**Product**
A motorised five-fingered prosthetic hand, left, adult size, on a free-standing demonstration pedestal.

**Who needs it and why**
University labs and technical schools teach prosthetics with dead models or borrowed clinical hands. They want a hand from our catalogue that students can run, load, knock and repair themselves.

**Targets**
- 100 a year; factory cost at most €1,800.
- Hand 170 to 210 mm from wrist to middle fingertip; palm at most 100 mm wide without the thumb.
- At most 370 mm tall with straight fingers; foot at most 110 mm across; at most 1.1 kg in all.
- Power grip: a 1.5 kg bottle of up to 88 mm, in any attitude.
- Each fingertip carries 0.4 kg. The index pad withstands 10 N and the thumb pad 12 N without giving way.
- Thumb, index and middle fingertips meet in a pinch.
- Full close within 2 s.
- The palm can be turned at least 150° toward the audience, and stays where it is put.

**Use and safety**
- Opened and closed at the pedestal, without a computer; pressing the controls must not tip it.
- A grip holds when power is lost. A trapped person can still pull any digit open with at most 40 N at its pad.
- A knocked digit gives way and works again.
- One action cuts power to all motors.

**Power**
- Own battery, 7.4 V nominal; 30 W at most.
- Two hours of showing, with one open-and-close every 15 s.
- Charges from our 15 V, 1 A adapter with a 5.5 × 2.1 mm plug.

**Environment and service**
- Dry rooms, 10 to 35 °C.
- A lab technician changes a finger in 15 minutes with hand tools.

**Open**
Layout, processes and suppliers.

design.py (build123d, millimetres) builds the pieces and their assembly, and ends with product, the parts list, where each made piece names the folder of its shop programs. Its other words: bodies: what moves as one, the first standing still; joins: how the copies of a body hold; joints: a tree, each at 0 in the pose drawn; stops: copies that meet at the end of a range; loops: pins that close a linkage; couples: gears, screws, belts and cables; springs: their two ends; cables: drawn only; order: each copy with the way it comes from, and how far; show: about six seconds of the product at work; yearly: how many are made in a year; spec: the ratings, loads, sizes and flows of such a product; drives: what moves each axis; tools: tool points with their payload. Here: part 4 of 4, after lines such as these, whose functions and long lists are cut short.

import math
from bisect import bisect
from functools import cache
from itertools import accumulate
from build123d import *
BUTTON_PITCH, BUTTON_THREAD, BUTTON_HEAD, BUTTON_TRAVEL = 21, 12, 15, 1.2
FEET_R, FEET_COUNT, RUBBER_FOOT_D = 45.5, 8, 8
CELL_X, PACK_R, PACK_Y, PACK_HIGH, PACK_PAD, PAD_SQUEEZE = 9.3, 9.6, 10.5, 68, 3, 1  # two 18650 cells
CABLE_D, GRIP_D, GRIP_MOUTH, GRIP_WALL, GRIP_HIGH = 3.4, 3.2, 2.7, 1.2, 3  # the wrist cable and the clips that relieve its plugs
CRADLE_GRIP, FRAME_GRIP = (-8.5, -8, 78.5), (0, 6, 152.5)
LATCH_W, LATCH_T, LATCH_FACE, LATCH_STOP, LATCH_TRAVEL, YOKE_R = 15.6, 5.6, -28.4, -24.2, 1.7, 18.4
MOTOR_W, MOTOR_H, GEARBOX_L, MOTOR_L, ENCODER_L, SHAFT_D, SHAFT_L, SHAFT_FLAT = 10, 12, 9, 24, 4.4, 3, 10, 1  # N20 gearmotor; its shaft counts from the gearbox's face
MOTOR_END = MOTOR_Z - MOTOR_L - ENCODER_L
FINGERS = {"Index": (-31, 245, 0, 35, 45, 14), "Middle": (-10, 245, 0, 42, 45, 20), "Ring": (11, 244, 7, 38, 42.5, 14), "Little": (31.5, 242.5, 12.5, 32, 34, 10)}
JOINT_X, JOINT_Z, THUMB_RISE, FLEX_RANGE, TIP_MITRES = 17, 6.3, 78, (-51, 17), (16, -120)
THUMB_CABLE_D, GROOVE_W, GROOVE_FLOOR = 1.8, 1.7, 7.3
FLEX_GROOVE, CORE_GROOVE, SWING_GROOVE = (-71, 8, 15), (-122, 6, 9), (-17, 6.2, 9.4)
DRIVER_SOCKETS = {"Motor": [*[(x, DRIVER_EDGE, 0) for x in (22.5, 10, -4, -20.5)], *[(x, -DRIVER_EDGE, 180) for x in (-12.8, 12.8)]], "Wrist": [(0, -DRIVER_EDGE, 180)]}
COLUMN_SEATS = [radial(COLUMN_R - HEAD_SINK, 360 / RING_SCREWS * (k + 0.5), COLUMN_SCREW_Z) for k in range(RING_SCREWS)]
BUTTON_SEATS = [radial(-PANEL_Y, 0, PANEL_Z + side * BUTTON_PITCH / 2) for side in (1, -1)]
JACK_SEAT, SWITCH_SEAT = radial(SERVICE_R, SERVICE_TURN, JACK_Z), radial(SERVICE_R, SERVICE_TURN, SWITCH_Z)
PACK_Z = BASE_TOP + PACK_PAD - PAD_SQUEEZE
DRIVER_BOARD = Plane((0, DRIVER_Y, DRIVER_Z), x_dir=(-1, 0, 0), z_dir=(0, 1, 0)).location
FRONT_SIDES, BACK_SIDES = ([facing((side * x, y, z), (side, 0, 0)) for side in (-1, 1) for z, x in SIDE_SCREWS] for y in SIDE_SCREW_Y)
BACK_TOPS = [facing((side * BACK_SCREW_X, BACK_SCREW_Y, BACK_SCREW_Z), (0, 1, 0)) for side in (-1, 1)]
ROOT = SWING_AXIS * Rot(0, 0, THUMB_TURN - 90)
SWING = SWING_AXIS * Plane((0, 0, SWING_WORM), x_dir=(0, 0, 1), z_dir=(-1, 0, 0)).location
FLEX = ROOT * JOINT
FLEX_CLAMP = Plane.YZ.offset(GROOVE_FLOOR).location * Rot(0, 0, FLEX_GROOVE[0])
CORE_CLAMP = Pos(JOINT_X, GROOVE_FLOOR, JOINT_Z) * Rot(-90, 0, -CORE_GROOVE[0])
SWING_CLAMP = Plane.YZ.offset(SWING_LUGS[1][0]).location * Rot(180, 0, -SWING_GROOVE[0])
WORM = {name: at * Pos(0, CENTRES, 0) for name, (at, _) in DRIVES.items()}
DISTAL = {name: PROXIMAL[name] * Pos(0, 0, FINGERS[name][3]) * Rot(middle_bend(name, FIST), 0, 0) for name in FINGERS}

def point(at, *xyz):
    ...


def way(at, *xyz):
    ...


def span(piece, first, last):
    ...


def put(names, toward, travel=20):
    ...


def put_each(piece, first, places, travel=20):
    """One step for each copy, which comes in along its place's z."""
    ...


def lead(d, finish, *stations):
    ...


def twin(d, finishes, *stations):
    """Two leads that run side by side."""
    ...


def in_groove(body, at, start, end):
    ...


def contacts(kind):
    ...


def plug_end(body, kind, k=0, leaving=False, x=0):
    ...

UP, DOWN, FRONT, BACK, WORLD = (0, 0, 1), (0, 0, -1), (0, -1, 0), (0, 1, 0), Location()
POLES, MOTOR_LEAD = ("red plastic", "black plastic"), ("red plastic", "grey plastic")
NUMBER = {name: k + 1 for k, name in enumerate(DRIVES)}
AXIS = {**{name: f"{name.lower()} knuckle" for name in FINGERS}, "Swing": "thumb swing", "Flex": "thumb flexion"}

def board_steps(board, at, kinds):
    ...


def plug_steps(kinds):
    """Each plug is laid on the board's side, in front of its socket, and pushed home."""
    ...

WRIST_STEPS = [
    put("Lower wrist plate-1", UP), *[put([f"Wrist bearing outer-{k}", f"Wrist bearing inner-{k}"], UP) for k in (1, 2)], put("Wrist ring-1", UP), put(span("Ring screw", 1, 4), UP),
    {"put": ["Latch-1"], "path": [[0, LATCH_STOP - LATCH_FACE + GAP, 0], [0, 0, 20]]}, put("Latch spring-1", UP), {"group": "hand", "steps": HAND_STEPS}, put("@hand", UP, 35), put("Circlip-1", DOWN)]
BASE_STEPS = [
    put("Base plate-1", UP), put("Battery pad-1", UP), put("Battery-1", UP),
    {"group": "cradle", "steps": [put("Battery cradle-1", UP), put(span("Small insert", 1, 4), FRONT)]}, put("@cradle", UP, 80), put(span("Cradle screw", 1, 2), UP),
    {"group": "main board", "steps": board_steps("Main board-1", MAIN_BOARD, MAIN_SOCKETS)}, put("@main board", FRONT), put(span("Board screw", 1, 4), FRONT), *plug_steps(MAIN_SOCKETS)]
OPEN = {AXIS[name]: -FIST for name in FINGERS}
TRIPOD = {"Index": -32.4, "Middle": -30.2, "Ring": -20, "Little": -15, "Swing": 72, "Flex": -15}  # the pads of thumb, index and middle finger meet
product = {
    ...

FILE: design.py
    # Rails. Battery, 7.4 V (6.4 to 8.4), 4.8 A at most: pack > battery leads > 5 A fuse on the main board > switch leads > rocker switch, which is the stop and cuts all drives >
    #   cut-off transistor > wrist cable (two 24 AWG cores a pole, two for serial data) > motor board. Battery and switch have two 22 AWG leads and two 3 A contacts a pole.
    #   Logic, 3.3 V, 0.1 A: a regulator on each board.
    #   Charging, from a 15 V 1 A adapter: jack > charge lead > charger U3 on the main board (8.4 V, 1 A), which reads the pack's thermistor and ends the charge itself, with the rocker on or off.
    # Motors, 0.8 A each, held to 6 V by pulse width: index and middle on bridge U2, ring and little on U3, swing and flexion on U4 of the motor board.
    #   Each has a two-core lead, and a four-core one that feeds its Hall encoder and brings both channels to that board's controller, which also reads each motor's shunt.
    #   At power-on it opens each axis to its metal stop at 0.25 A, and zeroes the count there; so it does at each full opening, in case a clutch has slipped.
    #   Against the thumb it shares the current among the fingers, so that their sum stays under the slip of the thumb's clutch.
    #   The worms lock themselves, so there are no brakes. Without current, a digit is pulled open against its clutch: 12 to 35 N at a finger's pad, 29 N at the thumb's.
    # Buttons: open and close, by the button leads to the main board's controller.
    # The flexion's six cores are one jacketed, highly flexible cable. Between its grooves its length changes by less than 1 over each joint's range, and it bends there to a radius of 8 at the least.
    # The leads in the column are 90 longer than drawn, so that the base comes out plugged in
    "cables": [
        lead(CABLE_D, "black rubber", plug_end("stand", "Hand", leaving=True), *[("stand", Pos(*CRADLE_GRIP), (0, 0, z), UP) for z in (0, GRIP_HIGH)], ("stand", WORLD, (0, 0, 114), UP),
             ("hand", WORLD, (0, 1.5, 135), UP), *[("hand", Pos(*FRAME_GRIP), (0, 0, z), UP) for z in (0, GRIP_HIGH)], plug_end("hand", "Wrist")),
        *[lead(1.6, finish, ("stand", WORLD, (0.7 * x - 8, PACK_Y, PACK_Z + PACK_HIGH), UP), ("stand", WORLD, (0.7 * x - 15, -2, 91), FRONT), ("stand", WORLD, (0.7 * x - 16, -13.5, 79), DOWN),
               ("stand", WORLD, (x - 12, -14, 58), DOWN), plug_end("stand", "Battery", x=x)) for x, finish in zip(contacts("Battery"), (POLES[1], POLES[1], "yellow plastic", POLES[0], POLES[0]))],
        *[lead(1.6, POLES[0], plug_end("stand", "Switch", leaving=True, x=x), ("stand", WORLD, (10 + x, -7, 84), UP), ("stand", SWITCH_SEAT, (*tab, -13), (0, 0.5, 1)))
          for x, tab in zip(contacts("Switch"), ((0.9, 2.5), (-0.9, 2.5), (0.9, -2.5), (-0.9, -2.5)))],
        *twin(1, POLES, plug_end("stand", "Charge", leaving=True), ("stand", WORLD, (9, -14, 55), UP), ("stand", WORLD, (11, -13, 73), UP), ("stand", JACK_SEAT, (0, -1, -13), (0, 0.5, 1))),
        *[lead(1, finish, plug_end("stand", "Button", k, True, x), ("stand", WORLD, (lane + x, -15, 55), UP), ("stand", at, (2 * x + bow, -8, -12.5), (-0.2 * bow, 1, 0)), ("stand", at, (2 * x, -1, -13.2), (0, 1, 0)))
          for k, (at, lane, bow) in enumerate(zip(BUTTON_SEATS[::-1], (0, 14), (0, 3))) for x, finish in zip(contacts("Button"), ("white plastic", "black plastic"))],
        *[cable for name, side in zip(FINGERS, (1, 1, 1, -1))
          for cable in twin(1.2, MOTOR_LEAD, ("hand", WORM[name], (side * 3, -2, MOTOR_END), DOWN), plug_end("hand", "Motor", NUMBER[name] - 1))],
        *twin(1.2, MOTOR_LEAD, ("hand", WORM["Swing"], (-MOTOR_W / 2, 0, MOTOR_END + 2), (-1, 0, -0.4)), ("hand", WORLD, (15, -4.8, 160.5), (-0.4, 0.2, -1)),
              ("hand", WORLD, (12.8, 1.2, 155.8), BACK), plug_end("hand", "Motor", 4)),
        lead(THUMB_CABLE_D, POLES[1], ("thumb tip", FLEX, (MOTOR_W / 2, 8, MOTOR_END + 1), (1, 0, 1.6)), ("thumb tip", FLEX, (6.3, 8, -38), UP), ("thumb tip", FLEX, (6.4, 8, -27), UP),
             *in_groove("thumb tip", FLEX * FLEX_CLAMP, *FLEX_GROOVE[:0:-1]), *in_groove("thumb root", ROOT * CORE_CLAMP, *CORE_GROOVE[1:]),
             ("thumb root", ROOT, (9.3, 5.9, -5.6), (-0.5, -0.55, -0.65)), ("thumb root", ROOT, (4, 2.1, -10.2), (-0.9, -0.45, -0.25)), *in_groove("hand", SWING * SWING_CLAMP, *SWING_GROOVE[1:]),
             ("hand", WORLD, (-20.5, -4.6, 166.8), (1, 0.1, -0.9)), ("hand", WORLD, (-14.3, -4.2, 160.3), (0.6, 0.3, -1)), ("hand", WORLD, (-12.8, 1.2, 156), BACK), plug_end("hand", "Motor", 5)),
    ],
    "order": [
        put("Pedestal-1", UP), put(span("Base insert", 1, 4), DOWN),
        *[step for k in (1, 2) for step in (put([f"Button body-{k}", f"Button cap-{k}"], FRONT), put(f"Button nut-{k}", BACK, 14))],
        put("Power switch-1", way(SWITCH_SEAT, *UP)), put("Charging jack-1", way(JACK_SEAT, *UP)), put("Jack nut-1", way(JACK_SEAT, *DOWN), 12), put("Thumb label-1", FRONT),
        {"group": "base", "steps": BASE_STEPS}, put("@base", DOWN, 85), put("Base cover-1", DOWN), put(span("Base screw", 1, 4), DOWN), put(span("Rubber foot", 1, FEET_COUNT), DOWN),
        {"group": "wrist", "steps": WRIST_STEPS}, put("@wrist", UP), *put_each("Column screw", 1, COLUMN_SEATS),
        {"group": "motor board", "steps": board_steps("Motor board-1", DRIVER_BOARD, DRIVER_SOCKETS)}, put("@motor board", BACK), put(span("Board screw", 5, 7), BACK), *plug_steps(DRIVER_SOCKETS),
        put("Back shell-1", BACK, 40), *put_each("Shell screw", 5, BACK_SIDES + BACK_TOPS),
    ],
    "show": [
        {"move": {"open button": BUTTON_TRAVEL}, "seconds": 0.2},
        {"move": {"open button": 0, **OPEN, AXIS["Flex"]: FLEX_RANGE[0]}, "seconds": 1.8},
        {"move": {AXIS["Swing"]: TRIPOD["Swing"], "latch": LATCH_TRAVEL}, "seconds": 1.5},
        {"move": {"wrist": 60, "close button": BUTTON_TRAVEL}, "seconds": 0.5},
        {"move": {"latch": 0, "close button": 0, **{AXIS[name]: angle for name, angle in TRIPOD.items()}}, "seconds": 1.5},
        {"move": {"latch": LATCH_TRAVEL, AXIS["Index"]: -50, AXIS["Middle"]: -50, AXIS["Flex"]: FLEX_RANGE[0]}, "seconds": 0.8},
        {"move": {"wrist": 0, AXIS["Swing"]: 0}, "seconds": 1.5},
        {"move": {"latch": 0, **{axis: 0 for axis in AXIS.values()}}, "seconds": 1.1},
    ],
    "spec": {"grams": 920, "size": [None, None, 258], "volts": 7.4, "watts": 30,
             "loads": [{"on": "Tip pad-1", "newtons": 10, "way": list(way(DISTAL["Index"], *BACK)), "at": list(point(DISTAL["Index"], 0, -7, 36))},
                       {"on": "Thumb pad-1", "newtons": 12, "way": list(way(FLEX, *BACK)), "at": list(point(FLEX, 0, 0, -56))}]},
}
